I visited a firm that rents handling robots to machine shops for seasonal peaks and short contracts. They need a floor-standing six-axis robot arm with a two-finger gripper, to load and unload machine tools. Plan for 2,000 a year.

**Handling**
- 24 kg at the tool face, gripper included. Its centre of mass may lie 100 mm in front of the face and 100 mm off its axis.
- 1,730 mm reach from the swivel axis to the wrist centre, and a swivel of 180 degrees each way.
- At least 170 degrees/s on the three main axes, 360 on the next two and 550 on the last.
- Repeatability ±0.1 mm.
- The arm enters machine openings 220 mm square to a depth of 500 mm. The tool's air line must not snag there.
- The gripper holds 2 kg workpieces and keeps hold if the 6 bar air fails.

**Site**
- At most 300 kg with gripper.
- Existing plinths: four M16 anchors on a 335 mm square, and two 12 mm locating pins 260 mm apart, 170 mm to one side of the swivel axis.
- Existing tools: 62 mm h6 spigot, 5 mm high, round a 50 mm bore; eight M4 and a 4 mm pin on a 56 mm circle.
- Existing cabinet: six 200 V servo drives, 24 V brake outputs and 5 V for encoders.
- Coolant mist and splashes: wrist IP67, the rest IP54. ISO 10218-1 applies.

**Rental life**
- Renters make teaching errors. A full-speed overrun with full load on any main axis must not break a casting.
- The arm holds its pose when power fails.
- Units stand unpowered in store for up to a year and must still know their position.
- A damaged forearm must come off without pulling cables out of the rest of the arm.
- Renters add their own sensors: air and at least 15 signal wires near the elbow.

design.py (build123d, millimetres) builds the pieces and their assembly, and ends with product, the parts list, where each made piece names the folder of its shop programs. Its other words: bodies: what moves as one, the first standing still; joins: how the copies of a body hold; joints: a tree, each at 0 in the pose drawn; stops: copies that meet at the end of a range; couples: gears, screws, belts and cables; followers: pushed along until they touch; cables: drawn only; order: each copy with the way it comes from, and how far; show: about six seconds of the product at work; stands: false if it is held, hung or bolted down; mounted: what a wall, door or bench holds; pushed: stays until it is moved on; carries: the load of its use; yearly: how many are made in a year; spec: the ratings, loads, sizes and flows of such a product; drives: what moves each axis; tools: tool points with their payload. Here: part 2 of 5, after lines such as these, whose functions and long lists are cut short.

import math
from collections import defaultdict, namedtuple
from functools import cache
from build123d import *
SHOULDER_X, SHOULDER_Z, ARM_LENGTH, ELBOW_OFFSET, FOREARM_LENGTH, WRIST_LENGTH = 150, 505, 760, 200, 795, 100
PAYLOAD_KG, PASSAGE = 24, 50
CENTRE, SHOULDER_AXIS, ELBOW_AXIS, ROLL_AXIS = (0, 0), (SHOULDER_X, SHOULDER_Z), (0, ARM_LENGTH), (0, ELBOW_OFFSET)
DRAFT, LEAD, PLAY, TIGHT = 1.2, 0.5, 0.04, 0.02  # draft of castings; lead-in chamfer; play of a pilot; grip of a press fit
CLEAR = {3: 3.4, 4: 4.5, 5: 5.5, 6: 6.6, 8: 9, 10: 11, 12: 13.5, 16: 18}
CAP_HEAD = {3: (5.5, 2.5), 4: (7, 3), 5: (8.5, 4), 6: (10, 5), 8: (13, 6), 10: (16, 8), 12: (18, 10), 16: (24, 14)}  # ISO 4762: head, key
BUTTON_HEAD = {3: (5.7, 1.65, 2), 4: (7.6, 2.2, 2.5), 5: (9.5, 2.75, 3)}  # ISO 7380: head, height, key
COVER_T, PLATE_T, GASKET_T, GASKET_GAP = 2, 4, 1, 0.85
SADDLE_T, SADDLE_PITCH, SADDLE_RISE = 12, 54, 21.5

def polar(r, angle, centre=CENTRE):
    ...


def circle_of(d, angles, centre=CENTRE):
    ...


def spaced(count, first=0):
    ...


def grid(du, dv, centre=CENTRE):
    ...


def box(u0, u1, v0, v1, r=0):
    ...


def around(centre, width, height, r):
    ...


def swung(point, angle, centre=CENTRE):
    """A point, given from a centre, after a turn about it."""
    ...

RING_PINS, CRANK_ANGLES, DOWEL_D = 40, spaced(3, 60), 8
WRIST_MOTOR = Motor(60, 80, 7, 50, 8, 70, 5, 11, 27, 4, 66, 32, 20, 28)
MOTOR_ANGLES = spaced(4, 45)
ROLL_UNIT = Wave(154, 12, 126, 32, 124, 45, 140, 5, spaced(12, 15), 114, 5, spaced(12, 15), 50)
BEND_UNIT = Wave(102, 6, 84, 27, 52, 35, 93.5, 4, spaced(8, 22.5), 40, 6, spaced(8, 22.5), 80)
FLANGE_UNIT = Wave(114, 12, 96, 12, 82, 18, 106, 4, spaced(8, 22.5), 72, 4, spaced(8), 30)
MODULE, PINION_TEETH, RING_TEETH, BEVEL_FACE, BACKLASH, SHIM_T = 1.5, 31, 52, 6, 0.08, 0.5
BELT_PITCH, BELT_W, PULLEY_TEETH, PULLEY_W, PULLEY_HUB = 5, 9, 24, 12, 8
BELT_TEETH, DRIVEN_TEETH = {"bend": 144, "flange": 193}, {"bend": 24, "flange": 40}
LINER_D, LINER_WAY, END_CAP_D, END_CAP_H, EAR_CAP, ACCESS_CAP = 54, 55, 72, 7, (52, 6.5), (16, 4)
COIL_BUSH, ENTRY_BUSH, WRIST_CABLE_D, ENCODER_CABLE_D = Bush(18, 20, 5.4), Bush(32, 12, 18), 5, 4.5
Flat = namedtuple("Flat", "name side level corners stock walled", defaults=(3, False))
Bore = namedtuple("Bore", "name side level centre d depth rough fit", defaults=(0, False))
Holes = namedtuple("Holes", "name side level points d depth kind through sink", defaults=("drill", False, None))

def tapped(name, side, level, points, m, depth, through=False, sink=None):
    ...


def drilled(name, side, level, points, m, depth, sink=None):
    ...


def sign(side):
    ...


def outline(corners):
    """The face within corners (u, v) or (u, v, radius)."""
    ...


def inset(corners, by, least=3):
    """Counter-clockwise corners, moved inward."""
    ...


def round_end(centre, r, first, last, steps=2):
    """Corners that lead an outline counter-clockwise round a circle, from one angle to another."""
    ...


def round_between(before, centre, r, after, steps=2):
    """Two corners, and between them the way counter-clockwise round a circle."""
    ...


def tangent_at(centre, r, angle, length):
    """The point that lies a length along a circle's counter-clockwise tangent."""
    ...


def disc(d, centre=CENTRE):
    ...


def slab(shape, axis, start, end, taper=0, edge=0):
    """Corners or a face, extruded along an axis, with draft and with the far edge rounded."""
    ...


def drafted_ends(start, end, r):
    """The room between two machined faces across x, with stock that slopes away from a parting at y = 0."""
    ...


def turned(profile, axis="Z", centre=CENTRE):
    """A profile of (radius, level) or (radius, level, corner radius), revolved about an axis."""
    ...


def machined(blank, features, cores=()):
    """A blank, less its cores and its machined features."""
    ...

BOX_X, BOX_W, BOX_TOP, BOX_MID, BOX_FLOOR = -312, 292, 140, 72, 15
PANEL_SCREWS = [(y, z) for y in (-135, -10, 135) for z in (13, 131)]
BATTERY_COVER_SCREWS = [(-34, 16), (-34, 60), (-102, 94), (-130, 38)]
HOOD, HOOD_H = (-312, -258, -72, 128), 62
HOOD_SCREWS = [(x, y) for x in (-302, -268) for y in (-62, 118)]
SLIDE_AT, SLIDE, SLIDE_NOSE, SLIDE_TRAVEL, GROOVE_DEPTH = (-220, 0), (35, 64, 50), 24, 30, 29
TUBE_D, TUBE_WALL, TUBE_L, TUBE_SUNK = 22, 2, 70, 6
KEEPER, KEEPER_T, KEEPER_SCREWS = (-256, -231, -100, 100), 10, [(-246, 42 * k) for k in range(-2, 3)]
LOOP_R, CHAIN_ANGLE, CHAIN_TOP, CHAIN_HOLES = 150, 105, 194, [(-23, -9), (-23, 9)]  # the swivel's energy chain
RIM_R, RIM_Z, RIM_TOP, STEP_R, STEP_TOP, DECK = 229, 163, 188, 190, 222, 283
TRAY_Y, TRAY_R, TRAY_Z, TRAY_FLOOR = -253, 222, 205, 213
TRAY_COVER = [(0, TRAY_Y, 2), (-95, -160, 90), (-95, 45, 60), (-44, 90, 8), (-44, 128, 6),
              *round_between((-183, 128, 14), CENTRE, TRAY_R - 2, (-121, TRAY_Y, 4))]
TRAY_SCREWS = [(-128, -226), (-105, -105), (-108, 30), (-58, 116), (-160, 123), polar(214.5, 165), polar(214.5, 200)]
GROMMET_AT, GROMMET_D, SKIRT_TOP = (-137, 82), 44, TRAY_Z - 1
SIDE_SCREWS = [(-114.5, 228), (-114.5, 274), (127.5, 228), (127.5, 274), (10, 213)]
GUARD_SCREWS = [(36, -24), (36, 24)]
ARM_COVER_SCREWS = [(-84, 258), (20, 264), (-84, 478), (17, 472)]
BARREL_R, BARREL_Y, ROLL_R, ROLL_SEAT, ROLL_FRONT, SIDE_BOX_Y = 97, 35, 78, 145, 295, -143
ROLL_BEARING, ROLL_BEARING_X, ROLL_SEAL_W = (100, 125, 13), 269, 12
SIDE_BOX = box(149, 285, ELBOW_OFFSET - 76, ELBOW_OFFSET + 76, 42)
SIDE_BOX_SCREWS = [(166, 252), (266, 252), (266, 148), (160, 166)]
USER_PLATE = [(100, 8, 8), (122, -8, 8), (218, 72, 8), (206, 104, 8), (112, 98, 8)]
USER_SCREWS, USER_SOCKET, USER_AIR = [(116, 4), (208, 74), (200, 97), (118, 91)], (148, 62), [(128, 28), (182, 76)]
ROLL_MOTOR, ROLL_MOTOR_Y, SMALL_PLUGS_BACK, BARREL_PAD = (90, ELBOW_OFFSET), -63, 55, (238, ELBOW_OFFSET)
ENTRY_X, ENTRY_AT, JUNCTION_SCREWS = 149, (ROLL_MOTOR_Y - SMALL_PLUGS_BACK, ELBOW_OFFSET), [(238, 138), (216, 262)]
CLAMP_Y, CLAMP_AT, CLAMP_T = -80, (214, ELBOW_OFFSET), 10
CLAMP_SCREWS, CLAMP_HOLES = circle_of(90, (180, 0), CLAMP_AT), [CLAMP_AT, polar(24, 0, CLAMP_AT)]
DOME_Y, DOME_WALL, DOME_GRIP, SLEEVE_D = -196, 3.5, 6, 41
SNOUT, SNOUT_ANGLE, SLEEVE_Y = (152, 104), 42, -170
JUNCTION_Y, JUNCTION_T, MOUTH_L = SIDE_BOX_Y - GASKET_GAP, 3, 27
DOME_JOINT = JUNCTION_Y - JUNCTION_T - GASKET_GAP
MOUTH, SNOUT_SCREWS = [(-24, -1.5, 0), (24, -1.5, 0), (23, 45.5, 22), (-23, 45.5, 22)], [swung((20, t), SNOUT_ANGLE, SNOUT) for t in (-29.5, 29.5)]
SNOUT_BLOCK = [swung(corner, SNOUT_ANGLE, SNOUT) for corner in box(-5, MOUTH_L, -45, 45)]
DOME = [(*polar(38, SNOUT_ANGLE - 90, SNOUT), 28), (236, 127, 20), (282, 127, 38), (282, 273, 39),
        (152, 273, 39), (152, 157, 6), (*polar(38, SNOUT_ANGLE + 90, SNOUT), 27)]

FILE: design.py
GEAR_BACK, GEAR_FLANGE_T = 52, 10
GEAR_FACE = ROLL_SEAT - ROLL_UNIT.flange_t
GEAR_SCREW_ANGLES = (0, 60, 120, -120, -60)
MOTOR_PLATE, MOTOR_PLATE_T, MOTOR_PLATE_SCREWS = (92, 62), 5, (78, 28)
GEAR_SCREWS = circle_of(ROLL_UNIT.case_pcd, GEAR_SCREW_ANGLES, ROLL_AXIS)
GEAR_PLUGS = circle_of(84, (90, 270), ROLL_AXIS)
GEAR_HOUSING_CUTS = [
    Flat("joint face", "+X", GEAR_FACE, box(-80, 80, 120, 280), 2),
    Bore("reducer pilot", "+X", GEAR_FACE, ROLL_AXIS, 110, 6, 102, True),
    Bore("liner seat", "+X", GEAR_BACK + 10, ROLL_AXIS, LINER_D, 8, 46, True),
    Bore("passage", "+X", GEAR_BACK + 2, ROLL_AXIS, PASSAGE, 3, 46),
    drilled("screws", "+X", GEAR_FACE, GEAR_SCREWS, 5, GEAR_FLANGE_T + 1),
    Holes("seats of the screws", "-X", GEAR_FACE - GEAR_FLANGE_T - 4, GEAR_SCREWS, 11, 4, "spotface", True),
    tapped("grease ports", "-X", GEAR_BACK - 1, GEAR_PLUGS, 8, 13, True, (14, 2)),
    Flat("motor face", "-Y", ROLL_MOTOR_Y + MOTOR_PLATE_T, box(30, 121.5, 130, 270, 9), 20, True),
    Bore("motor pilot", "-Y", ROLL_MOTOR_Y + MOTOR_PLATE_T, ROLL_MOTOR, WRIST_MOTOR.pilot_d, 15, 0, True),
    tapped("motor plate screws", "-Y", ROLL_MOTOR_Y + MOTOR_PLATE_T, grid(*MOTOR_PLATE_SCREWS[::-1], ROLL_MOTOR), 4, 10),
    Holes("room for the motor screws' tips", "-Y", ROLL_MOTOR_Y + MOTOR_PLATE_T, circle_of(WRIST_MOTOR.pcd, MOTOR_ANGLES, ROLL_MOTOR), 6, 1.5, "spotface", True),
]


@cache
def gear_housing_form():
    top, under = GEAR_FACE + 1.5, GEAR_FACE - GEAR_FLANGE_T - 1.5
    with BuildPart() as form:
        add(turned([(0, top), (77, top), (76.5, under, 2), (61, under, 3), (58, GEAR_BACK, 8), (0, GEAR_BACK)], "X", ROLL_AXIS))
        add(slab(box(-62.5, -10, ELBOW_OFFSET - 49, ELBOW_OFFSET + 49, 6), "X", top, GEAR_BACK + 5, 1.5, 3))  # motor boss
        add([slab(disc(24, screw), "X", under - 3, GEAR_BACK - 1, -2.5) for screw in GEAR_SCREWS if screw[0] > 0], mode=Mode.SUBTRACT)  # flutes
        add(turned([(0, top + 1), (53, top + 1), (50, GEAR_BACK + 10, 4), (23.5, GEAR_BACK + 10), (23, GEAR_BACK - 1), (0, GEAR_BACK - 1)], "X", ROLL_AXIS),
            mode=Mode.SUBTRACT)
    return form.part


@cache
def make_gear_housing():
    return machined(gear_housing_form(), GEAR_HOUSING_CUTS)


# ---------------------------------------------------------------- forearm: origin at the wrist centre
ROOT_X, ROOT_T, ROOT_R, HUMP, TIP_R, RIM_W = ROLL_FRONT + 2 - FOREARM_LENGTH, 14, 75, 120, 61, 9.5
FOREARM_LEFT, FOREARM_RIGHT, LEFT_FACE, RIGHT_FACE, FORK_Y, POCKET_Y = 96, -86, 82, -76, 65.5, 70.5
BEND_SEAT, INPUT_SEAT, FORK_BOSS_Y, TRACK_Y = 73, -66.5, -60, -69.5
INPUT_FLANGE_D, INPUT_PILOT_D, INPUT_PCD = 102, 86, 93.5
FOREARM_SIDE = [(ROOT_X + 3, -22, 20), (-425, -22, 60), *round_between((-322, 15, 220), CENTRE, TIP_R, (-283, HUMP, 450)),
                (-448, HUMP, 30), (ROOT_X + 3, 76, 14)]
FOREARM_SCREWS = [(-488, 22), (-462, 98), (-362, 114), (-268, 109), (-186, 94), (-106, 78), (-26, 61.5), polar(56.3, 0),
                  (-48, -45), (-140, -22.8), (-228, -1.6), (-320, 11.3), (-410, -10.3)]
# Three root screws lie above the axis and three below: 6 x 18 kN keep the face shut up to 1600 N m
ROOT_PCD, ROOT_ANGLES, ROOT_DOWEL, CABLE_HOLES = 84, (25, 90, 155, 205, 270, 335), polar(40, -57.5), circle_of(76, (57.5, 122.5))
ROOT_SCREWS, ROOT_SEAT, ACCESS_X = circle_of(ROOT_PCD, ROOT_ANGLES), ROOT_X + ROOT_T - 1, -218
ROOT_HOLES = Holes("root screws", "-X", ROOT_X + 4, ROOT_SCREWS, 10, ROOT_T - 1, "drill", True)
ROOT_SEATS = Holes("seats of the root screws", "+X", ROOT_SEAT + 4, ROOT_SCREWS, 16.4, 4, "spotface", True)
ROOT_ACCESS = Holes("way to the top root screw", "+X", ACCESS_X, ROOT_SCREWS[1:2], ACCESS_CAP[0], 35, "ream", True)
WRIST_MOTOR_Z = 69


def pulley_r(teeth):
    return teeth * BELT_PITCH / (2 * math.pi)


def belt_span(axis):
    straight, rise = (BELT_TEETH[axis] - (PULLEY_TEETH + DRIVEN_TEETH[axis]) / 2) * BELT_PITCH / 2, pulley_r(DRIVEN_TEETH[axis] - PULLEY_TEETH)
    return (straight + math.sqrt(straight ** 2 - 2 * rise ** 2)) / 2


BELT_SPAN = {axis: belt_span(axis) for axis in BELT_TEETH}
WRIST_MOTOR_AT = {axis: (-math.sqrt(span ** 2 - WRIST_MOTOR_Z ** 2), WRIST_MOTOR_Z) for axis, span in BELT_SPAN.items()}
BELT_ANGLE = {axis: 180 - math.degrees(math.asin(WRIST_MOTOR_Z / span)) for axis, span in BELT_SPAN.items()}
WRIST_MOTOR_SIDE, WRIST_MOTOR_Y = {"bend": "+Y", "flange": "-Y"}, {"bend": 60, "flange": -50}
INPUT_SCREWS = circle_of(INPUT_PCD, spaced(6, BELT_ANGLE["flange"]))
BELT_TRACK = [(*swung(corner, BELT_ANGLE["flange"]), 11) for corner in ((10, -38), (330, -28), (330, 28), (10, 38))]
BRIDGE_BOSSES = [(-165, -62), (-165, 62)]


def about_motor(axis, du, dv, r):
    x, z = WRIST_MOTOR_AT[axis]
    return box(x - du, x + du, z - dv, z + dv, r)


FOREARM_CUTS = [
    Flat("left cover face", "+Y", LEFT_FACE, box(-502, 66, -66, 125)),
    Bore("room for the bend reducer", "+Y", LEFT_FACE, CENTRE, 103, LEFT_FACE - BEND_SEAT, 78),
    Bore("bend reducer pilot", "+Y", BEND_SEAT, CENTRE, BEND_UNIT.body_d, 8.5, 78, True),
    tapped("bend case screws", "+Y", BEND_SEAT, circle_of(BEND_UNIT.case_pcd, BEND_UNIT.case_angles), 4, 8, True),
    Flat("bend motor seat", "+Y", WRIST_MOTOR_Y["bend"], about_motor("bend", 49, 33, 15), POCKET_Y - WRIST_MOTOR_Y["bend"], True),
    tapped("bend motor screws", "+Y", WRIST_MOTOR_Y["bend"], grid(*MOTOR_PLATE_SCREWS, WRIST_MOTOR_AT["bend"]), 4, 10, True),
    tapped("left cover screws", "+Y", LEFT_FACE, FOREARM_SCREWS, 4, 8),
    Flat("right cover face", "-Y", RIGHT_FACE, box(-502, 66, -66, 125)),
    Bore("room for the input housing", "-Y", RIGHT_FACE, CENTRE, INPUT_FLANGE_D + 1, INPUT_SEAT - RIGHT_FACE, 78),
    Bore("input housing pilot", "-Y", INPUT_SEAT, CENTRE, INPUT_PILOT_D, 7.5, 78, True),
    tapped("input housing screws", "-Y", INPUT_SEAT, INPUT_SCREWS, 4, 7, True),
    Flat("track of the flange belt", "-Y", TRACK_Y, BELT_TRACK, 3, True),
    Flat("flange motor seat", "-Y", WRIST_MOTOR_Y["flange"], about_motor("flange", 49, 33, 15), 3, True),
    tapped("flange motor screws", "-Y", WRIST_MOTOR_Y["flange"], grid(*MOTOR_PLATE_SCREWS, WRIST_MOTOR_AT["flange"]), 4, 10, True),
    tapped("right cover screws", "-Y", RIGHT_FACE, FOREARM_SCREWS, 4, 7.5),
    Bore("root face", "-X", ROOT_X - 3, CENTRE, 154, 3, 44),
    Bore("roll shaft pilot", "-X", ROOT_X, CENTRE, ROLL_BEARING[0], 4, 44, True),
    Bore("passage", "-X", ROOT_X + 4, CENTRE, PASSAGE, ROOT_T - 3, 44),
    ROOT_HOLES,
    Holes("root dowel", "-X", ROOT_X + 4, [ROOT_DOWEL], DOWEL_D, ROOT_T - 3, "ream", True),
    Holes("cable holes", "-X", ROOT_X + 4, CABLE_HOLES, COIL_BUSH.d, ROOT_T, "drill", True),
    tapped("equipment holes", "+Z", 100, BRIDGE_BOSSES, 6, 10),
]


@cache
def forearm_form():
    with BuildPart() as root:
        add([slab([(-510, -81), (-477, -81, 20), (-414, -25, 80), (-372, 3), (-372, 80), (-510, 80)], "Y", 0, level, DRAFT) for level in (80, -80)])
        add(turned([(0, -510), (ROOT_R, -510), (ROOT_R, -370), (0, -370)], "X") & drafted_ends(ROOT_X, 0, ROOT_R), mode=Mode.INTERSECT)
    with BuildPart() as form:
        for level in (LEFT_FACE + 2, RIGHT_FACE - 2):
            add(slab(inset(FOREARM_SIDE, -1.6), "Y", 0, level, DRAFT))
        add(root.part)
        for boss in BRIDGE_BOSSES:
            add(slab(disc(22, boss), "Z", 90, 100, 8, 1.5))
        for way in (1, -1):
            add(belt_pocket(way * 90, way * POCKET_Y), mode=Mode.SUBTRACT)
        add(slab(disc(106), "Y", POCKET_Y - 1, BEND_SEAT + 2))
    return form.part


def belt_pocket(start, end, rim=RIM_W - 1, bosses=None):
    """The room inside the rim of the forearm or of its cover, clear of the screw bosses."""
    with BuildPart() as pocket:
        add(slab(inset(FOREARM_SIDE, rim), "Y", start, end, 3))
        for boss in bosses or [disc(13, screw) for screw in FOREARM_SCREWS]:
            add(slab(boss, "Y", end, start, 3), mode=Mode.SUBTRACT)
    return pocket.part


def access_boss():
    return slab(disc(ACCESS_CAP[0] + 9, ROOT_SCREWS[1]), "X", ACCESS_X, ACCESS_X - 30)


@cache
def tunnel_core():
    """The arch under the hump, open below, and the gap of the fork."""
    start, half = ROOT_X + ROOT_T, 57
    plan = [(start, -half), (-330, -half, 400), (-150, -FORK_Y, 400), (90, -FORK_Y), (90, FORK_Y), (-150, FORK_Y, 400), (-330, half, 400), (start, half)]
    gap = [(90, -FORK_Y), (90, FORK_Y), (-110, FORK_Y, 200), (-190, 42, 52), (-190, -42, 52), (-110, -FORK_Y, 200)]
    with BuildPart() as cup:
        add(slab(box(-70, 70, -120, -1), "X", start - 1, -400))
        add(slab([(-half, 20), (-half, -half, 52), (half, -half, 52), (half, 20)], "X", start - 1, -400), mode=Mode.SUBTRACT)
    with BuildPart() as core:
        add(slab([(start, -100), (90, -100), (90, 88), (-186, 88, 40), (-242, 27.8, 50), (start, 27.8)], "Y", -70, 70))
        add(slab(plan, "Z", -110, 100), mode=Mode.INTERSECT)
        fillet([e for e in core.edges() if e.bounding_box().min.Z > 0 and e.bounding_box().size.X > 0.01], 18)
        add(cup.part, mode=Mode.SUBTRACT)
        add(slab(gap, "Z", 0, 140))
        add(slab(disc(114), "Y", -FORK_Y - 1, FORK_BOSS_Y, 8), mode=Mode.SUBTRACT)  # boss for the input housing
        add([slab(disc(COIL_BUSH.d + 8, hole), "X", start - 1, start + 50, 0, 8) for hole in CABLE_HOLES], mode=Mode.SUBTRACT)  # the roof dips under the cables
        add(access_boss(), mode=Mode.SUBTRACT)
        add(slab(disc(80), "Y", -100, 105))
        add(slab(disc(46), "X", ROOT_X - 30, start + 1))
    return core.part


@cache
def hump_core():
    """The motor room in the hump, with a web for each motor."""
    with BuildPart() as core:
        add(slab([(ROOT_X + ROOT_T, 33.5, 3), (-249, 33.5, 20), (-197, 89, 6), (-275, 104, 60),
                  (-444, 104, 20), (ROOT_X + ROOT_T, 64, 10)], "Y", -100, 105))
        for axis, y in WRIST_MOTOR_Y.items():
            way = sign(WRIST_MOTOR_SIDE[axis])
            x = WRIST_MOTOR_AT[axis][0]
            web = outline(box(x - 50, x + (70 if way > 0 else 50), 20, 115)) - outline(about_motor(axis, 33, 31.5, 8))
            add(slab(web.face(), "Y", y - way * 9, y + way * 2), mode=Mode.SUBTRACT)
        add([slab(disc(COIL_BUSH.d + 1, hole), "X", ROOT_X + ROOT_T, ROOT_X + ROOT_T + 46, 0, 5) for hole in CABLE_HOLES])
        add(access_boss(), mode=Mode.SUBTRACT)
    return core.part


@cache
def make_forearm():
    return machined(forearm_form(), [*FOREARM_CUTS, ROOT_SEATS, ROOT_ACCESS], [tunnel_core(), hump_core()])


COVER_WALL, COVER_RIM, COVER_GRIP, NOTCH_W = 2.7, 4, 3.2, 8


def rim_notches(width):
    """For each cover screw, a slot that runs out through the nearest edge."""
    edge, slot = outline(FOREARM_SIDE).outer_wire(), outline(box(-width / 2, 25, -width / 2, width / 2, width / 2 - 0.2))
    ways = [edge.closest_points(Vector(screw))[0] - Vector(screw) for screw in FOREARM_SCREWS]
    return [slot.moved(Location(screw, math.degrees(math.atan2(way.Y, way.X)))) for screw, way in zip(FOREARM_SCREWS, ways)]


def forearm_cover_room(side, face, outside):
    return belt_pocket(face + sign(side) * GASKET_GAP, outside - sign(side) * COVER_WALL, COVER_RIM, rim_notches(NOTCH_W + 2 * COVER_WALL + 1))


def forearm_cover(side, face, outside):
    joint = face + sign(side) * GASKET_GAP
    with BuildPart() as cover:
        add(slab(FOREARM_SIDE, "Y", joint, outside, 2, 2))
        add(forearm_cover_room(side, face, outside), mode=Mode.SUBTRACT)
        add([slab(notch, "Y", joint + sign(side) * COVER_GRIP, outside, -2.5) for notch in rim_notches(NOTCH_W)], mode=Mode.SUBTRACT)
    return cover.part


LEFT_COVER, RIGHT_COVER = ("+Y", LEFT_FACE, FOREARM_LEFT), ("-Y", RIGHT_FACE, FOREARM_RIGHT)


@cache
def make_left_cover():
    return machined(forearm_cover(*LEFT_COVER), [drilled("screws", "-Y", LEFT_FACE, FOREARM_SCREWS, 4, 6)])


@cache
def make_right_cover():
    return machined(forearm_cover(*RIGHT_COVER), [drilled("screws", "+Y", RIGHT_FACE, FOREARM_SCREWS, 4, 6)])


# ---------------------------------------------------------------- wrist body: origin at the wrist centre, x along axis 6
HEAD_W, HEAD_R, HEAD_BACK, HEAD_FACE, CAP_T, CAP_PCD = 128, 68, 44, 87, 7, 140
EAR_R, EAR_IN, EAR_LEFT, EAR_RIGHT = 50, 26, 62, -59
FLANGE_SEAT, FLANGE_BACK, HEAD_BORE, EAR_BEARING = 68, 20, 116, (70, 85, 7)
THROAT_X, GEAR_ROOM, GEAR_ROOM_D = 25, 31.5, 83  # the mitre gears' room begins this far from the wrist centre
BEND_FACE, BEND_GRIP, WRIST_LINER_X = BEND_SEAT - BEND_UNIT.out_z, 7, THROAT_X + 1.5
BEND_ROOM, BEND_SCREWS = BEND_SEAT - BEND_UNIT.front - 1, circle_of(BEND_UNIT.out_pcd, BEND_UNIT.out_angles)
WRIST_PORT, WRIST_PORT_Z = (20, -42), 49
EAR_SEAL, EAR_SHOULDER = (68, 82, 7), EAR_RIGHT + EAR_BEARING[2] + 0.5
WRIST_CUTS = [
    Flat("front face", "+X", HEAD_FACE, box(-68, 68, -68, 68), 2),
    Bore("room for the flange reducer", "+X", HEAD_FACE, CENTRE, HEAD_BORE, HEAD_FACE - FLANGE_SEAT, 90, True),
    Bore("flange reducer pilot", "+X", FLANGE_SEAT, CENTRE, FLANGE_UNIT.body_d, FLANGE_BACK + 0.5, 78, True),
    Bore("mitre ring room", "+X", FLANGE_SEAT - FLANGE_BACK, CENTRE, GEAR_ROOM_D, FLANGE_SEAT - FLANGE_BACK - GEAR_ROOM, 46),
    Bore("liner seat", "+X", GEAR_ROOM, CENTRE, LINER_D, GEAR_ROOM - WRIST_LINER_X, 46, True),
    Bore("passage", "+X", WRIST_LINER_X, CENTRE, PASSAGE, 6, 46),
    tapped("flange case screws", "+X", FLANGE_SEAT, circle_of(FLANGE_UNIT.case_pcd, FLANGE_UNIT.case_angles), 4, 10),
    tapped("cap screws", "+X", HEAD_FACE, circle_of(CAP_PCD, spaced(4, 45)), 4, 11),
    Bore("room for the bend reducer", "+Y", HEAD_W / 2 + 1, CENTRE, BEND_UNIT.body_d + 3, HEAD_W / 2 + 1 - BEND_ROOM),
    Bore("bend output pilot", "+Y", BEND_ROOM, CENTRE, BEND_UNIT.out_d, BEND_ROOM - BEND_FACE, 0, True),
    drilled("bend output screws", "+Y", BEND_FACE, BEND_SCREWS, BEND_UNIT.out_m, BEND_FACE - EAR_IN + 2),
    Bore("relief for the fork boss", "-Y", -HEAD_W / 2 - 1, CENTRE, 117, HEAD_W / 2 + 1 + EAR_RIGHT, 76),
    Bore("ear bearing seat", "-Y", EAR_RIGHT, CENTRE, EAR_BEARING[1], EAR_SHOULDER - EAR_RIGHT, 76, True),  # H7: the ring floats
    Bore("ear seal seat and mitre shaft room", "-Y", EAR_SHOULDER, CENTRE, EAR_SEAL[1], -GEAR_ROOM - EAR_SHOULDER, 42, True),
    Bore("ear cap seat", "-Y", -GEAR_ROOM, CENTRE, EAR_CAP[0], 9, 42, True),
    Holes("seats of the bend output screws", "-Y", EAR_IN - 3, BEND_SCREWS, 11, BEND_FACE - BEND_GRIP - EAR_IN + 3, "spotface", True),
    tapped("grease port", "+Z", WRIST_PORT_Z + 3, [WRIST_PORT], 8, 20, True, (14, 3)),
    tapped("grease outlet", "-Z", -WRIST_PORT_Z - 3, [WRIST_PORT], 8, 20, True, (14, 3)),
]


def head_outline():
    """The wrist's face: a circle with four flats and four screw lugs."""
    with BuildSketch() as face:
        Circle(HEAD_R)
        Rectangle(HEAD_W, HEAD_W, mode=Mode.INTERSECT)
        with Locations(circle_of(CAP_PCD, spaced(4, 45))):
            Circle(7)
        fillet([v for v in face.vertices() if min(abs(v.X), abs(v.Y)) > 30], 6)
    return face.face()


@cache
def wrist_form():
    top = HEAD_FACE + 1.5
    with BuildPart() as ears:
        add(slab([(*tangent_at(CENTRE, EAR_R, 268, 92), 0), (*tangent_at(CENTRE, EAR_R, 92, -92), 0), *round_end(CENTRE, EAR_R, 92, 268)], "Y", -70, 70))
        add(slab([(-55, -59.5), (50, -61.5, 10), (70, -40), (70, 40), (50, EAR_LEFT, 10), (-55, EAR_LEFT - 2)], "Z", -60, 60), mode=Mode.INTERSECT)
    with BuildPart() as form:
        add(slab(head_outline(), "X", top, HEAD_BACK, 1, 3))
        add(ears.part)
        add(slab([(-60, -EAR_IN - 1.5), (THROAT_X, -EAR_IN, 3), (THROAT_X, EAR_IN, 3), (-60, EAR_IN + 1.5)], "Z", -70, 70),
            mode=Mode.SUBTRACT)  # the tool's lines swing between the ears
    return form.part


def wrist_core():
    with BuildPart() as core:
        add(turned([(0, 0), (23, 0), (23.5, GEAR_ROOM + 2), (39.5, GEAR_ROOM + 2, 2), (40, 50), (46, 50, 2), (46.5, FLANGE_SEAT + 2),
                    (56, FLANGE_SEAT + 2, 2), (56.5, 115), (0, 115)], "X"))
        add(turned([(0, -90), (39, -90), (39, -GEAR_ROOM - 2, 2), (21.5, -GEAR_ROOM - 2), (21.5, -10), (0, -10)], "Y"))
    return core.part


@cache
def make_wrist_body():
    return machined(wrist_form(), WRIST_CUTS, [wrist_core()])


# ---------------------------------------------------------------- stop hood: shares the base's origin
HOOD_WALL, HOOD_SINK = 4, 4.5
HOOD_CUTS = [
    Flat("joint face", "-Z", BOX_TOP, box(*HOOD), 2),
    drilled("screws", "+Z", BOX_TOP + HOOD_H, HOOD_SCREWS, 6, HOOD_H, (11, HOOD_SINK)),
]


def stop_hood_room():
    with BuildPart() as room:
        add(slab(inset(box(*HOOD, 10), HOOD_WALL), "Z", BOX_TOP - 1.5, BOX_TOP + HOOD_H - HOOD_WALL, 1.5, 3))
        for boss in HOOD_SCREWS:
            add(slab(around(boss, 20, 20, 8), "Z", BOX_TOP + HOOD_H, BOX_TOP - 2, 1.5), mode=Mode.SUBTRACT)
    return room.part


def stop_hood_form():
    with BuildPart() as form:
        add(slab(box(*HOOD, 10), "Z", BOX_TOP - 1.5, BOX_TOP + HOOD_H, DRAFT, 3))
        add(stop_hood_room(), mode=Mode.SUBTRACT)
    return form.part


@cache
def make_stop_hood():
    return machined(stop_hood_form(), HOOD_CUTS)


# ---------------------------------------------------------------- flat pieces: drawn in the coordinates of the face that they lie on
def flat_shape(corners, holes=(), windows=()):
    """An outline with round holes (diameter, points) and windows."""
    with BuildSketch() as shape:
        add(outline(corners))
        for d, points in holes:
            with Locations(*points):
                Circle(d / 2, mode=Mode.SUBTRACT)
        for window in windows:
            add(outline(window), mode=Mode.SUBTRACT)
    return shape.face()


def rim_shape(corners, window, screws, m, boss_d, solid=None):
    """A gasket: a rim that widens round each screw."""
    with BuildSketch() as shape:
        add(outline(corners))
        add(outline(window), mode=Mode.SUBTRACT)
        if solid:
            add(outline(solid))
        with Locations(*screws):
            Circle(boss_d / 2)
            Circle(CLEAR[m] / 2, mode=Mode.SUBTRACT)
        add(outline(corners), mode=Mode.INTERSECT)
    return shape.face()


def plate(shape, thickness, features=()):
    with BuildPart() as blank:
        extrude(shape, thickness, dir=(0, 0, 1))
    return machined(blank.part, features)


Socket = namedtuple("Socket", "at width length screw_pitch")
POWER_SOCKET, SIGNAL_SOCKET = Socket((52, 70), 28, 70, 88), Socket((111, 70), 24, 48, 66)
BASE_USER, BASE_AIR, EARTH_POINT, USER_THREAD, AIR_THREAD = (-4, 53), [(-10, 98), (18, 101)], (-116, 114), 25, 16
BLANK_AT, BOARD_SIZE, BOARD_PITCH, BOARD_T, STANDOFF_H = (-54, 98), (78, 44), (68, 34), 1.6, 20
BLANK_SCREWS, BOARD_SCREWS = grid(47, 31, BLANK_AT), grid(*BOARD_PITCH, BLANK_AT)
BOARD_PLUG_X = (-22, 20)
BOARD_PLUGS = [(BLANK_AT[0] + x, BLANK_AT[1]) for x in BOARD_PLUG_X]
BATTERY_AT, BATTERY, CLIP_T = (-81, 43), (68, 30, 17), 1.5


def socket_screws(socket):
    return circle_of(socket.screw_pitch, (90, 270), socket.at)


CONNECTOR_PLATE_HOLES = [
    tapped("sockets and covers", "+Z", PLATE_T, socket_screws(POWER_SOCKET) + socket_screws(SIGNAL_SOCKET) + BLANK_SCREWS + BATTERY_COVER_SCREWS,
           4, PLATE_T, True),
    tapped("earth point", "+Z", PLATE_T, [EARTH_POINT], 5, PLATE_T, True),
]
PANEL, BATTERY_WINDOW = around((0, BOX_MID), 284, 131, 5), around(BATTERY_AT, BATTERY[0] + 6, BATTERY[1] + 6, 3)
BATTERY_COVER = [(-28, 10, 3), (-28, 67, 3), (-95, 67, 3), (-95, 101, 3), (-138, 101, 3), (-138, 28, 3), (-120, 10, 3)]


def connector_plate_shape():
    windows = [around(s.at, s.width + 1, s.length + 1, 2) for s in (POWER_SOCKET, SIGNAL_SOCKET)] + [BATTERY_WINDOW]
    return flat_shape(PANEL, [(CLEAR[5], PANEL_SCREWS), (CLEAR[3], BOARD_SCREWS), (USER_THREAD + 0.5, [BASE_USER]), (AIR_THREAD + 0.5, BASE_AIR)], windows)


def panel_gasket_shape():
    return flat_shape(PANEL, [(CLEAR[5], PANEL_SCREWS), (CLEAR[4], BATTERY_COVER_SCREWS[:1])], [around((0, BOX_MID), 268, 102, 14)])


def blank_plate_shape():
    return flat_shape(around(BLANK_AT, 58, 42, 3), [(CLEAR[4], BLANK_SCREWS)])


def battery_cover_shape():
    return flat_shape(BATTERY_COVER, [(CLEAR[4], BATTERY_COVER_SCREWS)])


def battery_gasket_shape():
    return flat_shape(BATTERY_COVER, [(CLEAR[4], BATTERY_COVER_SCREWS)], [BATTERY_WINDOW])


TRAY_SADDLE, TRAY_SADDLE_ANGLE, ARM_SADDLE = (78, 272), 45, (-34, 527)
TRAY_SADDLE_SCREWS = circle_of(SADDLE_PITCH, (TRAY_SADDLE_ANGLE - 90, TRAY_SADDLE_ANGLE + 90), TRAY_SADDLE)
ARM_SADDLE_SCREWS = circle_of(SADDLE_PITCH, (0, 180), ARM_SADDLE)
SADDLE_HOLES = [tapped("feet", "-Y", 0, circle_of(SADDLE_PITCH, (0, 180), (0, SADDLE_T / 2)), 5, 12)]


def tray_cover_shape():
    return flat_shape(TRAY_COVER, [(CLEAR[5], TRAY_SCREWS + [swung(screw, 0, GROMMET_AT) for screw in GUARD_SCREWS]), (GROMMET_D, [GROMMET_AT])])


def side_plate_shape():
    corners = [(-120, TRAY_Z + 1, 4), (133, TRAY_Z + 1, 4), (133, 292, 6), (55, 312, 12), (2, DECK, 6), (-120, DECK, 3)]
    return flat_shape(corners, [(CLEAR[5], SIDE_SCREWS + TRAY_SADDLE_SCREWS)])


def harness_cover_shape():
    corners = [(-96, 243, 6), (32, 250, 6), (28, 498, 20), (10, 540, 8), (-80, 548, 8), (-95, 504, 20)]
    return flat_shape(corners, [(CLEAR[6], ARM_COVER_SCREWS), (CLEAR[5], ARM_SADDLE_SCREWS)])


def user_plate_shape():
    return flat_shape(inset(USER_PLATE, -1), [(CLEAR[4], USER_SCREWS), (USER_THREAD + 0.5, [USER_SOCKET]), (AIR_THREAD + 0.5, USER_AIR)])


def saddle_shape():
    outer, inner = SADDLE_PITCH / 2 + 6, SADDLE_RISE
    return flat_shape([(inner, 0), (outer, 0), (outer, 2 * inner + 7, 28), (-outer, 2 * inner + 7, 28), (-outer, 0),
                       (-inner, 0), (-inner, 2 * inner, inner - 0.5), (inner, 2 * inner, inner - 0.5)])


def forearm_gasket_shape():
    return rim_shape(FOREARM_SIDE, inset(FOREARM_SIDE, RIM_W - 1), FOREARM_SCREWS, 4, 12)


# Plugs: outside, thread, length. Power and encoder plugs differ in size, so that they can't be swapped.
Plug = namedtuple("Plug", "d thread length")
LARGE_PLUGS, SMALL_PLUGS, PLUG_THREAD_L = (Plug(26, 23, 28), Plug(19, 16, 24)), (Plug(16, 12, 24), Plug(11, 8, 20)), 6
# The wrist's four cables part at the junction plate, so that the forearm and the roll coil come off by themselves
COUPLERS = {"bend": ((206, 238), (187, 238)), "flange": ((227, 238), (246, 238))}

def junction_plate_shape():
    couplers = [(plug.thread + 0.5, points) for plug, points in zip(SMALL_PLUGS, zip(*COUPLERS.values()))]
    return flat_shape(DOME, [(CLEAR[5], SIDE_BOX_SCREWS + JUNCTION_SCREWS + SNOUT_SCREWS), *couplers], [box(178, 254, 148, 204, 16)])


def junction_gasket_shape():
    return rim_shape(inset(SIDE_BOX, 3), inset(SIDE_BOX, 9), SIDE_BOX_SCREWS + JUNCTION_SCREWS, 5, 17)


def cable_cover_gasket_shape():
    return rim_shape(DOME, inset(DOME, 5), SIDE_BOX_SCREWS + SNOUT_SCREWS, 5, 23, SNOUT_BLOCK)


def coil_clamp_shape():
    return flat_shape(around(CLAMP_AT, 106, 32, 8), [(7.5, CLAMP_SCREWS), (COIL_BUSH.d, CLAMP_HOLES)])


MOTOR_PLATE_HOLES = [tapped("motor screws", "+Z", MOTOR_PLATE_T, circle_of(WRIST_MOTOR.pcd, MOTOR_ANGLES), 5, MOTOR_PLATE_T, True)]


def motor_plate_shape():
    """Its slots let a belt be tightened by 2 mm each way."""
    with BuildSketch() as shape:
        RectangleRounded(*MOTOR_PLATE, 14)
        Circle(WRIST_MOTOR.pilot_d / 2 + 0.2, mode=Mode.SUBTRACT)
        with Locations(*grid(*MOTOR_PLATE_SCREWS)):
            SlotCenterToCenter(4, CLEAR[4], mode=Mode.SUBTRACT)
    return shape.face()


def stop_keeper_shape():
    return flat_shape(box(*KEEPER, 4), [(CLEAR[8], KEEPER_SCREWS)])


RING_SCREWS, RING_SPIGOT_D = circle_of(61, spaced(8)), 70


def mesh_shim_shape():
    """Sets a bevel ring's mesh; it is picked from 0.3 to 0.8 thick."""
    with BuildSketch() as shape:
        Circle(RING_SPIGOT_D / 2 - 0.2)
        Circle(LINER_WAY / 2, mode=Mode.SUBTRACT)
        with Locations(*RING_SCREWS):
            Circle(CLEAR[3] / 2, mode=Mode.SUBTRACT)
    return shape.face()


@cache
def make_connector_plate():
    return plate(connector_plate_shape(), PLATE_T, CONNECTOR_PLATE_HOLES)


@cache
def make_panel_gasket():
    return plate(panel_gasket_shape(), GASKET_T)


@cache
def make_blank_plate():
    return plate(blank_plate_shape(), COVER_T)


@cache
def make_battery_cover():
    return plate(battery_cover_shape(), COVER_T)


@cache
def make_battery_gasket():
    return plate(battery_gasket_shape(), GASKET_T)


@cache
def make_tray_cover():
    return plate(tray_cover_shape(), COVER_T)


@cache
def make_side_plate():
    return plate(side_plate_shape(), COVER_T)


@cache
def make_harness_cover():
    return plate(harness_cover_shape(), COVER_T)


@cache
def make_user_plate():
    return plate(user_plate_shape(), PLATE_T)


@cache
def make_harness_saddle():
    return plate(saddle_shape(), SADDLE_T, SADDLE_HOLES)


@cache
def make_forearm_gasket():
    return plate(forearm_gasket_shape(), GASKET_T)


@cache
def make_motor_plate():
    return plate(motor_plate_shape(), MOTOR_PLATE_T, MOTOR_PLATE_HOLES)


@cache
def make_junction_plate():
    return plate(junction_plate_shape(), JUNCTION_T)


@cache
def make_junction_gasket():
    return plate(junction_gasket_shape(), GASKET_T)


@cache
def make_cable_cover_gasket():
    return plate(cable_cover_gasket_shape(), GASKET_T)


@cache
def make_coil_clamp():
    return plate(coil_clamp_shape(), CLAMP_T)


@cache
def make_stop_keeper():
    return plate(stop_keeper_shape(), KEEPER_T)


@cache
def make_mesh_shim():
    return plate(mesh_shim_shape(), SHIM_T)


@cache
def make_encoder_supply_board():
    """Passes the cabinet's 5 V to the encoders' supply, and the battery to their backup input."""
    return plate(flat_shape(around(CENTRE, *BOARD_SIZE, 0), [(3.2, grid(*BOARD_PITCH))]), BOARD_T)


# Wrist cap: z = 0 lies on the wrist body's face. It holds the flange's seal.
FLANGE_SEAL, CAP_SPIGOT, CAP_SPIGOT_D, CAP_BORE = (100, 114, 4), 2, HEAD_BORE - 0.1, 102
CAP_CUTS = [
    Bore("seal seat", "+Z", CAP_T, CENTRE, FLANGE_SEAL[1], FLANGE_SEAL[2], CAP_BORE - 4, True),
    Bore("way for the flange", "+Z", CAP_T - FLANGE_SEAL[2], CENTRE, CAP_BORE, 6, CAP_BORE - 4),
    drilled("screws", "+Z", CAP_T, circle_of(CAP_PCD, spaced(4, 45)), 4, CAP_T, (8, 3.5)),
]


@cache
def make_wrist_cap():
    with BuildPart() as blank:
        extrude(head_outline(), CAP_T)
        extrude(disc(CAP_SPIGOT_D), -CAP_SPIGOT)
    return machined(blank.part, CAP_CUTS)


# Stop slide: z = 0 runs on the groove's floor; the keeper lies over its rear ledge
SLIDE_BODY_H, SLIDE_LEDGE_X = GROOVE_DEPTH - 0.2, -9
SLIDE_CUTS = [Flat("ledge", "+Z", SLIDE_BODY_H, box(-34, SLIDE_LEDGE_X, -28, 28, 11), SLIDE[2] - SLIDE_BODY_H, True),
              *[Flat("shoulder", "+Z", SLIDE_BODY_H, around((0, way * (SLIDE_NOSE / 2 + 12.5)), 58, 25, 11), SLIDE[2] - SLIDE_BODY_H, True) for way in (1, -1)],
              *[Bore("seat of a crush tube", side, sign(side) * SLIDE[1] / 2, (0, GROOVE_DEPTH / 2), TUBE_D + 0.2, TUBE_SUNK) for side in ("+Y", "-Y")]]


@cache
def make_stop_slide():
    with BuildPart() as blank:
        Box(*SLIDE, align=(Align.CENTER, Align.CENTER, Align.MIN))
    return machined(blank.part, SLIDE_CUTS)


@cache
def make_crush_tube():
    with BuildPart() as tube:
        with BuildSketch():
            Circle(TUBE_D / 2)
            Circle(TUBE_D / 2 - TUBE_WALL, mode=Mode.SUBTRACT)
        extrude(amount=TUBE_L)
    return tube.part


# ---------------------------------------------------------------- turned pieces: steps of (diameter, from z, to z), rising
Round = namedtuple("Round", "outside inside")
EDGE = 0.4


def stepped(steps, way):
    """The (radius, z) line of outside (way 1) or inside (way -1) steps, with free edges chamfered and slight rises ramped."""
    line = []
    for k, (d, low, high) in enumerate(steps):
        for z, along, other in ((low, EDGE, k - 1), (high, -EDGE, k + 1)):
            rise = way * (d - steps[other][0]) if 0 <= other < len(steps) else math.inf
            chamfer_points = [(d / 2 - way * EDGE, z), (d / 2, z + along)][::1 if along > 0 else -1]
            line += chamfer_points if rise > 4 * EDGE else [(d / 2, z + 2 * along * (0 < rise < EDGE))]
    return line


def round_blank(shape):
    return turned(stepped(shape.outside, 1) + stepped(shape.inside, -1)[::-1])


# Roll shaft: z = 0 lies on the roll reducer's output, x to the robot's left
SHAFT_X, SPIGOT_D, SPIGOT_H, SHAFT_FLANGE_T, SHAFT_GRIP, WAIST_D, WAIST_FILLET = ROLL_SEAT + ROLL_UNIT.out_z, 70, 3, 14, 8, 57.5, 5
SHAFT_END, JOURNAL_L, LINER_ROOM, SHAFT_SEAT = FOREARM_LENGTH + ROOT_X + 4 - SHAFT_X, 36, 8, ROLL_BEARING_X - SHAFT_X
ROLL_SHAFT = Round([(SPIGOT_D - PLAY, -SPIGOT_H, 0), (ROLL_UNIT.body_d - 0.5, 0, SHAFT_FLANGE_T), (WAIST_D, SHAFT_FLANGE_T, SHAFT_END - JOURNAL_L),
                    (ROLL_BEARING[0] + 4, SHAFT_END - JOURNAL_L, SHAFT_SEAT), (ROLL_BEARING[0] + TIGHT, SHAFT_SEAT, SHAFT_END - 18),
                    (ROLL_BEARING[0] - PLAY, SHAFT_END - 18, SHAFT_END)],
                   [(LINER_WAY, -SPIGOT_H, LINER_ROOM), (PASSAGE, LINER_ROOM, SHAFT_END)])
ROLL_SHAFT_HOLES = [
    drilled("reducer screws", "-Z", 0, circle_of(ROLL_UNIT.out_pcd, ROLL_UNIT.out_angles), 5, SHAFT_FLANGE_T),
    # Their heads are sunk, so that the roll coil lies against a smooth face.
    Holes("seats of those screws", "+Z", SHAFT_FLANGE_T, circle_of(ROLL_UNIT.out_pcd, ROLL_UNIT.out_angles), 9.5, SHAFT_FLANGE_T - SHAFT_GRIP, "spotface", True),
    tapped("forearm screws", "+Z", SHAFT_END, ROOT_SCREWS, 8, 18),
    Holes("dowel", "+Z", SHAFT_END, [ROOT_DOWEL], DOWEL_D, 11, "ream"),
    Holes("cable holes", "+Z", SHAFT_END, CABLE_HOLES, COIL_BUSH.d, JOURNAL_L + WAIST_FILLET, "drill", True),
]


@cache
def make_roll_shaft():
    with BuildPart() as blank:
        add(round_blank(ROLL_SHAFT))
        fillet([e for e in blank.edges().filter_by(GeomType.CIRCLE) if math.isclose(2 * e.radius, WAIST_D)], WAIST_FILLET)
    return machined(blank.part, ROLL_SHAFT_HOLES)


TOOL_SPIGOT, TOOL_PCD, TOOL_ANGLES, TOOL_PIN = 62, 56, spaced(8, 22.5), polar(28, 90)
FLANGE_FACE, FLANGE_GRIP = FLANGE_SEAT + FLANGE_UNIT.out_z - WRIST_LENGTH, 4.5  # on the reducer's output
TOOL_FLANGE = Round([(TOOL_SPIGOT - 0.02, FLANGE_FACE - SPIGOT_H, FLANGE_FACE), (FLANGE_SEAL[0], FLANGE_FACE, -5), (TOOL_SPIGOT - 0.02, -5, 0)],
                    [(PASSAGE, FLANGE_FACE - SPIGOT_H, 0)])
TOOL_FLANGE_HOLES = [
    tapped("tool screws", "+Z", 0, circle_of(TOOL_PCD, TOOL_ANGLES), 4, 8),
    Holes("tool pin", "+Z", 0, [TOOL_PIN], 4, 6, "ream"),
    drilled("reducer screws", "+Z", -5, circle_of(FLANGE_UNIT.out_pcd, FLANGE_UNIT.out_angles), 4, -5 - FLANGE_FACE, (8, -5 - FLANGE_FACE - FLANGE_GRIP)),
]


@cache
def make_tool_flange():
    return machined(round_blank(TOOL_FLANGE), TOOL_FLANGE_HOLES)


# Input housing: z = 0 is its seat in the fork's right tip. It holds the mitre shaft's bearing and seal; its nose carries the ear's
INPUT_BEARING, INPUT_SEAL, INPUT_FLANGE_T, INPUT_FLOOR, INPUT_NIP = (15, 35, 15.9), (20, 26, 4), 3, 2.8, 0.2
INPUT_SHOULDER, KEEP_SCREWS = INPUT_FLOOR - INPUT_NIP + INPUT_BEARING[2], circle_of(46, spaced(3))
INPUT_NOSE = INPUT_SHOULDER + INPUT_SEAL[2]
INPUT_HOUSING = Round([(INPUT_FLANGE_D, -INPUT_FLANGE_T, 0), (INPUT_PILOT_D - PLAY, 0, FORK_BOSS_Y - INPUT_SEAT),
                       (75, FORK_BOSS_Y - INPUT_SEAT, EAR_RIGHT - INPUT_SEAT), (EAR_BEARING[0] + TIGHT, EAR_RIGHT - INPUT_SEAT, 15), (EAR_SEAL[0], 15, INPUT_NOSE)],
                      [(72, -INPUT_FLANGE_T, INPUT_FLOOR), (INPUT_BEARING[1] - TIGHT, INPUT_FLOOR, INPUT_SHOULDER), (INPUT_SEAL[1], INPUT_SHOULDER, INPUT_NOSE)])
INPUT_HOUSING_HOLES = [drilled("screws", "-Z", -INPUT_FLANGE_T, circle_of(INPUT_PCD, spaced(6)), 4, INPUT_FLANGE_T),
                       tapped("screws that clamp the bearing", "-Z", INPUT_FLOOR, KEEP_SCREWS, 5, 10)]


@cache
def make_input_housing():
    return machined(round_blank(INPUT_HOUSING), INPUT_HOUSING_HOLES)


# Liners: pressed in at z = 0 and shut in between two shoulders, with an O-ring near the other end
LINER_RING, GROOVE_W, GROOVE_BACK = (52.5, 1.5), 2, 3.5
ROLL_LINER_X = GEAR_BACK + 2
ROLL_LINER_L, WRIST_LINER_L = SHAFT_X + LINER_ROOM - 1 - ROLL_LINER_X, WRIST_LENGTH + FLANGE_FACE - SPIGOT_H - 1 - WRIST_LINER_X


def liner(length):
    groove = (length - GROOVE_BACK - GROOVE_W / 2, length - GROOVE_BACK + GROOVE_W / 2)
    return Round([(LINER_D + 0.08, 0, groove[0]), (LINER_RING[0], *groove), (LINER_D + 0.08, groove[1], length)], [(PASSAGE, 0, length)])


@cache
def make_roll_liner():
    return round_blank(liner(ROLL_LINER_L))


@cache
def make_wrist_liner():
    return round_blank(liner(WRIST_LINER_L))


# ---------------------------------------------------------------- bevel gears: the apex is the origin and the back lies toward -z
# They are bought in matched, ground pairs. Their spiral teeth are drawn straight
PRESSURE = math.radians(20)
KEYWAY_TO = WRIST_MOTOR.shaft_d / 2 + 1.8  # DIN 6885, 4 x 4
SHAFT_SHOULDER = WRIST_MOTOR.shaft_l + 0.5 - PULLEY_HUB  # a pulley or pinion stands 0.5 past the shaft, so that the end screw clamps it
RING_WEB, MITRE_SHOULDER, MITRE_PULLEY = 4, INPUT_SEAT + INPUT_SHOULDER + SHIM_T, WRIST_MOTOR_Y["flange"] - SHAFT_SHOULDER
PULLEY_BOSS = MITRE_SHOULDER - SHIM_T - INPUT_BEARING[2] - MITRE_PULLEY
MITRE_JOURNAL = INPUT_BEARING[0] + 0.005  # k5


def ring_back(mate):
    return -MODULE * mate / 2 - 5


def cone_point(teeth, mate, height, inward=0):
    """(radius, z) at a height, in modules, over the pitch cone, and a way inward from its heel."""
    cone, share = math.atan2(teeth, mate), 1 - 2 * inward / (MODULE * math.hypot(teeth, mate))
    return (share * MODULE * (teeth / 2 + height * math.cos(cone)), share * MODULE * (height * math.sin(cone) - mate / 2))


def half_gap(teeth, mate, height):
    """Half the angle that a gap spans at a height: the flank is the involute of the back cone."""
    spur = teeth * math.hypot(teeth, mate) / mate
    angle = math.acos(min(1, math.cos(PRESSURE) * spur / (spur + 2 * height)))
    return math.degrees((math.pi / 2 + BACKLASH / (2 * MODULE)) / teeth + (math.tan(angle) - angle - math.tan(PRESSURE) + PRESSURE) * spur / teeth)


def bevel_gear(teeth, mate, back, front):
    """A gear with its first tooth on +x; back and front are the (radius, z) of its body, from the bore to the heel and from the toe to the bore."""
    sections = []
    for inward in (-1, BEVEL_FACE + 1):
        flanks = [[(*polar(r, way * half_gap(teeth, mate, height)), z) for height in (-1.25, -0.6, 0, 0.6, 1.2)
                   for r, z in [cone_point(teeth, mate, height, inward)]] for way in (1, -1)]
        with BuildLine() as section:
            for flank in flanks:
                Spline(*flank)
            for end in (0, -1):
                Line(flanks[0][end], flanks[1][end])
        sections.append(section.wire())
    gap = Solid.make_loft(sections, ruled=True)
    rim = [cone_point(teeth, mate, *place) for place in ((-1.8, 0), (1, 0), (1, BEVEL_FACE), (-1.4, BEVEL_FACE))]
    with BuildPart() as gear:
        add(turned([*back, (rim[0][0], back[-1][1]), *rim, (rim[-1][0], front[0][1]), *front]))
        add([gap.rotate(Axis.Z, a) for a in spaced(teeth, 180 / teeth)], mode=Mode.SUBTRACT)
    return gear.part


@cache
def bevel_ring(mate):
    back, bore, spigot = ring_back(mate), LINER_WAY / 2, (RING_SPIGOT_D - 0.02) / 2
    gear = bevel_gear(RING_TEETH, mate, [(bore, back - SPIGOT_H), (spigot, back - SPIGOT_H), (spigot, back)], [(bore, back + RING_WEB)])
    return with_holes(gear, (CLEAR[3], RING_SCREWS, back - SPIGOT_H, 0), (6, RING_SCREWS, back + RING_WEB, 0))


@cache
def make_roll_pinion():
    back, bore = ROLL_MOTOR_Y + SHAFT_SHOULDER, WRIST_MOTOR.shaft_d / 2
    with BuildPart() as pinion:
        add(bevel_gear(PINION_TEETH, RING_TEETH, [(bore, back)], [(bore, back + PULLEY_HUB)]))
        Box(KEYWAY_TO, WRIST_MOTOR.key, -back, align=(Align.MIN, Align.CENTER, Align.MAX), mode=Mode.SUBTRACT)
    return pinion.part


@cache
def make_mitre_shaft():
    """The pulley clamps the bearing's inner ring and a shim against its shoulder."""
    land, journal, step, end = INPUT_SEAL[0] / 2, MITRE_JOURNAL / 2, MITRE_PULLEY + PULLEY_BOSS + 1, MITRE_PULLEY + 0.5 - PULLEY_HUB
    back = INPUT_SEAT + INPUT_NOSE + 1.5
    with BuildPart() as shaft:
        add(bevel_gear(RING_TEETH, RING_TEETH, [(0, step), (journal, step, LEAD), (journal, MITRE_SHOULDER), (land, MITRE_SHOULDER), (land, back)], [(0, back + 5)]))
        add(Rot(180, 0, 0) * keyed_end(WRIST_MOTOR.shaft_d, WRIST_MOTOR.key, -step, -end))
    return with_holes(shaft.part, (END_THREAD[False][0], [CENTRE], end, end + END_THREAD[False][1]))


# ---------------------------------------------------------------- gripper: z = 0 is the tool face; the jaws slide along y
ADAPTER_T, ADAPTER_GRIP, GRIPPER_SCREWS = 14, 6, [(-32, 0), (32, 0)]
ADAPTER = Round([(80, -4, ADAPTER_T)], [(TOOL_SPIGOT, -4, 0), (30, 0, ADAPTER_T)])
ADAPTER_HOLES = [
    drilled("flange screws", "+Z", ADAPTER_T, circle_of(TOOL_PCD, TOOL_ANGLES), 4, ADAPTER_T, (8, ADAPTER_T - ADAPTER_GRIP)),
    Holes("pin", "+Z", ADAPTER_T, [TOOL_PIN], 4, ADAPTER_T + 0.5, "ream", True),
    tapped("gripper screws", "+Z", ADAPTER_T, GRIPPER_SCREWS, 6, 9.5),
]
GRIPPER, GRIPPER_FOOT, JAW_IN, JAW_OUT, JAW_W, JAW_TOP, JAW_RANGE = (48, 72, 56), 8, 10, 26, 24, 112, (-8, 4)
FINGER_T, FINGER_BASE, FINGER_TIP, FINGER_SCREWS = 20, 9, 262, (88, 104)
FINGER_FACE, PAD, PAD_Z = JAW_IN + 1, (18, 30, 2), 244  # a rubber pad on each finger
FINGER_HOLES = [drilled("jaw screws", "+X", JAW_OUT + FINGER_BASE, [(z, FINGER_T / 2) for z in FINGER_SCREWS], 5, FINGER_BASE)]


def finger_shape():
    back, face = JAW_OUT + FINGER_BASE, FINGER_FACE
    return flat_shape([(JAW_OUT, 79), (back, 79, 2), (back, 150, 40), (face + 12, FINGER_TIP, 8), (face, FINGER_TIP, 2), (face, 225, 3), (face + 6, 215, 3),
                       (face + 6, 126, 4), (JAW_OUT, 117, 3)])


@cache
def make_gripper_adapter():
    return machined(round_blank(ADAPTER), ADAPTER_HOLES)


@cache
def make_finger():
    return plate(finger_shape(), FINGER_T, FINGER_HOLES)


def finger_pad_shape():
    return flat_shape(around(CENTRE, *PAD[:2], 3))


@cache
def make_finger_pad():
    return plate(finger_pad_shape(), PAD[2])


# ---------------------------------------------------------------- standard parts
def ring(bore, outer, low, high):
    return turned([(bore / 2, low), (outer / 2, low), (outer / 2, high), (bore / 2, high)])


def hexagon(flats, low, high):
    return slab(circle_of(flats / math.cos(math.pi / 6), spaced(6)), "Z", low, high)


def with_holes(solid, *holes):
    """A solid less plain holes (diameter, points, from z, to z)."""
    with BuildPart() as part:
        add(solid)
        add([Pos(*p) * ring(0, d, low, high) for d, points, low, high in holes for p in points], mode=Mode.SUBTRACT)
    return part.part


def socket_screw(profile, key):
    top = profile[-1][1]
    with BuildPart() as screw:
        add(turned(profile))
        add(hexagon(key, top - 0.55 * key, top), mode=Mode.SUBTRACT)
    return screw.part


def shank(m, length):
    return [(0, -length), (m / 2 - 0.45, -length), (m / 2, 0.48 - length), (m / 2, 0)]


@cache
def cap_screw(m, length):
    head, key = CAP_HEAD[m]
    return socket_screw([*shank(m, length), (head / 2, 0), (head / 2, 0.9 * m), (head / 2 - 0.1 * m, m), (0, m)], key)


@cache
def button_screw(m, length):
    head, height, key = BUTTON_HEAD[m]
    return socket_screw([*shank(m, length), (head / 2, 0), (head / 2, 0.15 * height), (0.42 * head, 0.55 * height), (0.21 * head, height), (0, height)], key)


@cache
def dowel(d, length):
    return turned([(0, 0), (d / 2 - EDGE, 0), (d / 2, 1), (d / 2, length - 1), (d / 2 - EDGE, length), (0, length)])


@cache
def o_ring(bore, cord):
    with BuildPart() as torus:
        Torus((bore + cord) / 2, cord / 2)
    return torus.part


@cache
def lip_seal(d, outer, width):
    """Drawn free: its lip and its rim stand a little into shaft and bore."""
    section = [(0.3, 0), (1, 0), (1, 1), (0.76, 1), (0.72, 0.3), (0.42, 0.3), (0.36, 0.92), (0.2, 0.92)]
    return turned([*[(d / 2 + a * (outer + 0.2 - d) / 2, b * width) for a, b in section], (d / 2 - 0.6, 0.7 * width)])


@cache
def bearing_ring(size, way):
    """The inner (way -1) or outer (way 1) ring of a bearing; the balls are a ridge on the inner one"""
    d, outer, width = size
    mid, half = (d + outer) / 4, (outer - d) / 4
    section = [(0.12, 0), (0.94, 0), (1, 0.04), (1, 0.96), (0.94, 1), (0.12, 1), (0.12, 0.8), (0.004, 0.75), (0.004 + 0.45 * way, 0.5), (0.004, 0.25), (0.12, 0.2)]
    return turned([(mid + way * a * half, b * width) for a, b in section])


PLUG_L, BULKHEAD_L, WASHER_T, NUT_T, SOCKET_FLANGE_T, SOCKET_BACK = 8, 14, 1, 5, 4, 14
HOSE_D, FITTING_THREAD, FITTING_STOP, ROOT_WASHER_T = 6, 5, 7, 1.6
COUPLER_TAIL, COUPLER_RISE, COUPLER_REACH = 10, 22, 26
TERMINAL_T, TERMINAL_REACH, TERMINAL_R = 1.7, 15.75, 2.4
PINS = {"Dowel": (DOWEL_D, 20), "Tool pin": (4, 12)}


@cache
def make_washer():
    return ring(5.3, 15, 0, WASHER_T)


@cache
def make_grease_plug():
    return socket_screw([*shank(8, PLUG_L), (6, 0), (6, 3), (0, 3)], 4)


@cache
def stud_buffer(b):
    return turned([*shank(b.m, b.stud), (b.d / 2, 0), (b.d / 2 - 1, b.length, 3), (0, b.length)])


@cache
def cable_bush(b):
    """Drawn free: its hole squeezes it onto the cables."""
    body = turned([(0, 0), (b.d / 2 + 0.5, 0, 1), (b.d / 2 + 0.5, b.length, 1), (0, b.length)])
    return with_holes(body, (WRIST_CABLE_D, [(0, -b.pitch / 2)], 0, b.length), (ENCODER_CABLE_D, [(0, b.pitch / 2)], 0, b.length))


def make_sleeve_grommet():
    """Drawn free: the cable cover's mouth squeezes it onto the sleeve."""
    with BuildPart() as grommet:
        add(slab(inset(MOUTH, -0.4, 0), "X", 2, MOUTH_L - 1))
        split(bisect_by=Plane.XY)
        add(slab(disc(SLEEVE_D, (0, DOME_JOINT - SLEEVE_Y)), "X", 0, MOUTH_L), mode=Mode.SUBTRACT)
    return grommet.part


CHAIN_W, CHAIN_H, CHAIN_WALL, CHAIN_FRONT, CHAIN_EDGE_D = 52, 46, 4, 8, 8


@cache
def make_chain_end_link():
    """z = 0 is screwed down; the chain leaves toward +x."""
    half = CHAIN_W / 2 - CHAIN_EDGE_D
    with BuildPart() as link:
        add(slab(box(-CHAIN_W / 2, CHAIN_W / 2, 0, CHAIN_H, 3), "X", -12, CHAIN_FRONT))
        add(slab(box(-half, half, CHAIN_WALL, CHAIN_H - CHAIN_WALL, 2), "X", -12, CHAIN_FRONT), mode=Mode.SUBTRACT)
        add(slab(box(-32, 0, -half, half, 4), "Z", 0, CHAIN_WALL))
    return with_holes(link.part, (CLEAR[5], CHAIN_HOLES, 0, CHAIN_WALL))


@cache
def make_ring_terminal():
    with BuildPart() as terminal:
        add(slab(box(-4.25, 10, -4.25, 4.25, 4), "Z", 0, TERMINAL_T))
        add(slab(disc(2 * TERMINAL_R - 0.1, (0, TERMINAL_R)), "X", TERMINAL_REACH - 8, TERMINAL_REACH))
        add(slab(disc(3.1, (0, TERMINAL_R)), "X", TERMINAL_REACH - 7, TERMINAL_REACH), mode=Mode.SUBTRACT)
        Hole(2.65)
    return terminal.part


def make_earth_nut():
    with BuildPart() as nut:
        add(hexagon(8, 0, 4.7))
        add(turned([(0, 4.7), (3.75, 4.7), (3.75, 6.2, 0.6), (0, 6.2)]))
        Hole(2.5)
    return nut.part


def make_rotary_air_fitting():
    with BuildPart() as fitting:
        add(hexagon(14, 0, 6))
        add(turned([*shank(6, FITTING_THREAD), (6, 0), (6, 23, 1), (0, 23)]))
    return with_holes(fitting.part, (3, [CENTRE], -FITTING_THREAD, FITTING_STOP), (HOSE_D, [CENTRE], FITTING_STOP, 23))


def make_air_plug():
    r = HOSE_D / 2 + TIGHT
    return turned([(0, -14), (r, -14, LEAD), (r, 0), (5, 0), (5, 3, 1), (0, 3)])


@cache
def end_cap(d, height, grip):
    r = (d + grip) / 2
    return turned([(0, 0), (r, 0), (r, height), (r - 2, height), (r - 2, 1.5), (0, 1.5)])


@cache
def make_grommet():
    r = GROMMET_D / 2
    return turned([(r - 3, -2.5), (r + 3, -2.5, 1), (r + 3, 0), (r, 0), (r, COVER_T), (r + 3, COVER_T), (r + 3, COVER_T + 2.5, 1), (r - 3, COVER_T + 2.5)])


@cache
def make_standoff():
    return with_holes(hexagon(5.5, 0, STANDOFF_H), (3, [CENTRE], 0, STANDOFF_H))


@cache
def make_battery():
    return slab(around(CENTRE, *BATTERY[:2], 3), "Z", 0, BATTERY[2], 0, 2)


def make_battery_clip():
    """Drawn free: its arms stand 0.3 into the pack, and their lips reach over it."""
    half, top = BATTERY[1] / 2, CLIP_T + BATTERY[2]
    arm = [(half + CLIP_T, 0), (half + CLIP_T - 0.3, top + CLIP_T), (half - 3, top + CLIP_T), (half - 3, top), (half - 0.3, top), (half, CLIP_T)]
    return slab(arm + [(-y, z) for y, z in arm[::-1]], "X", -20, 20)
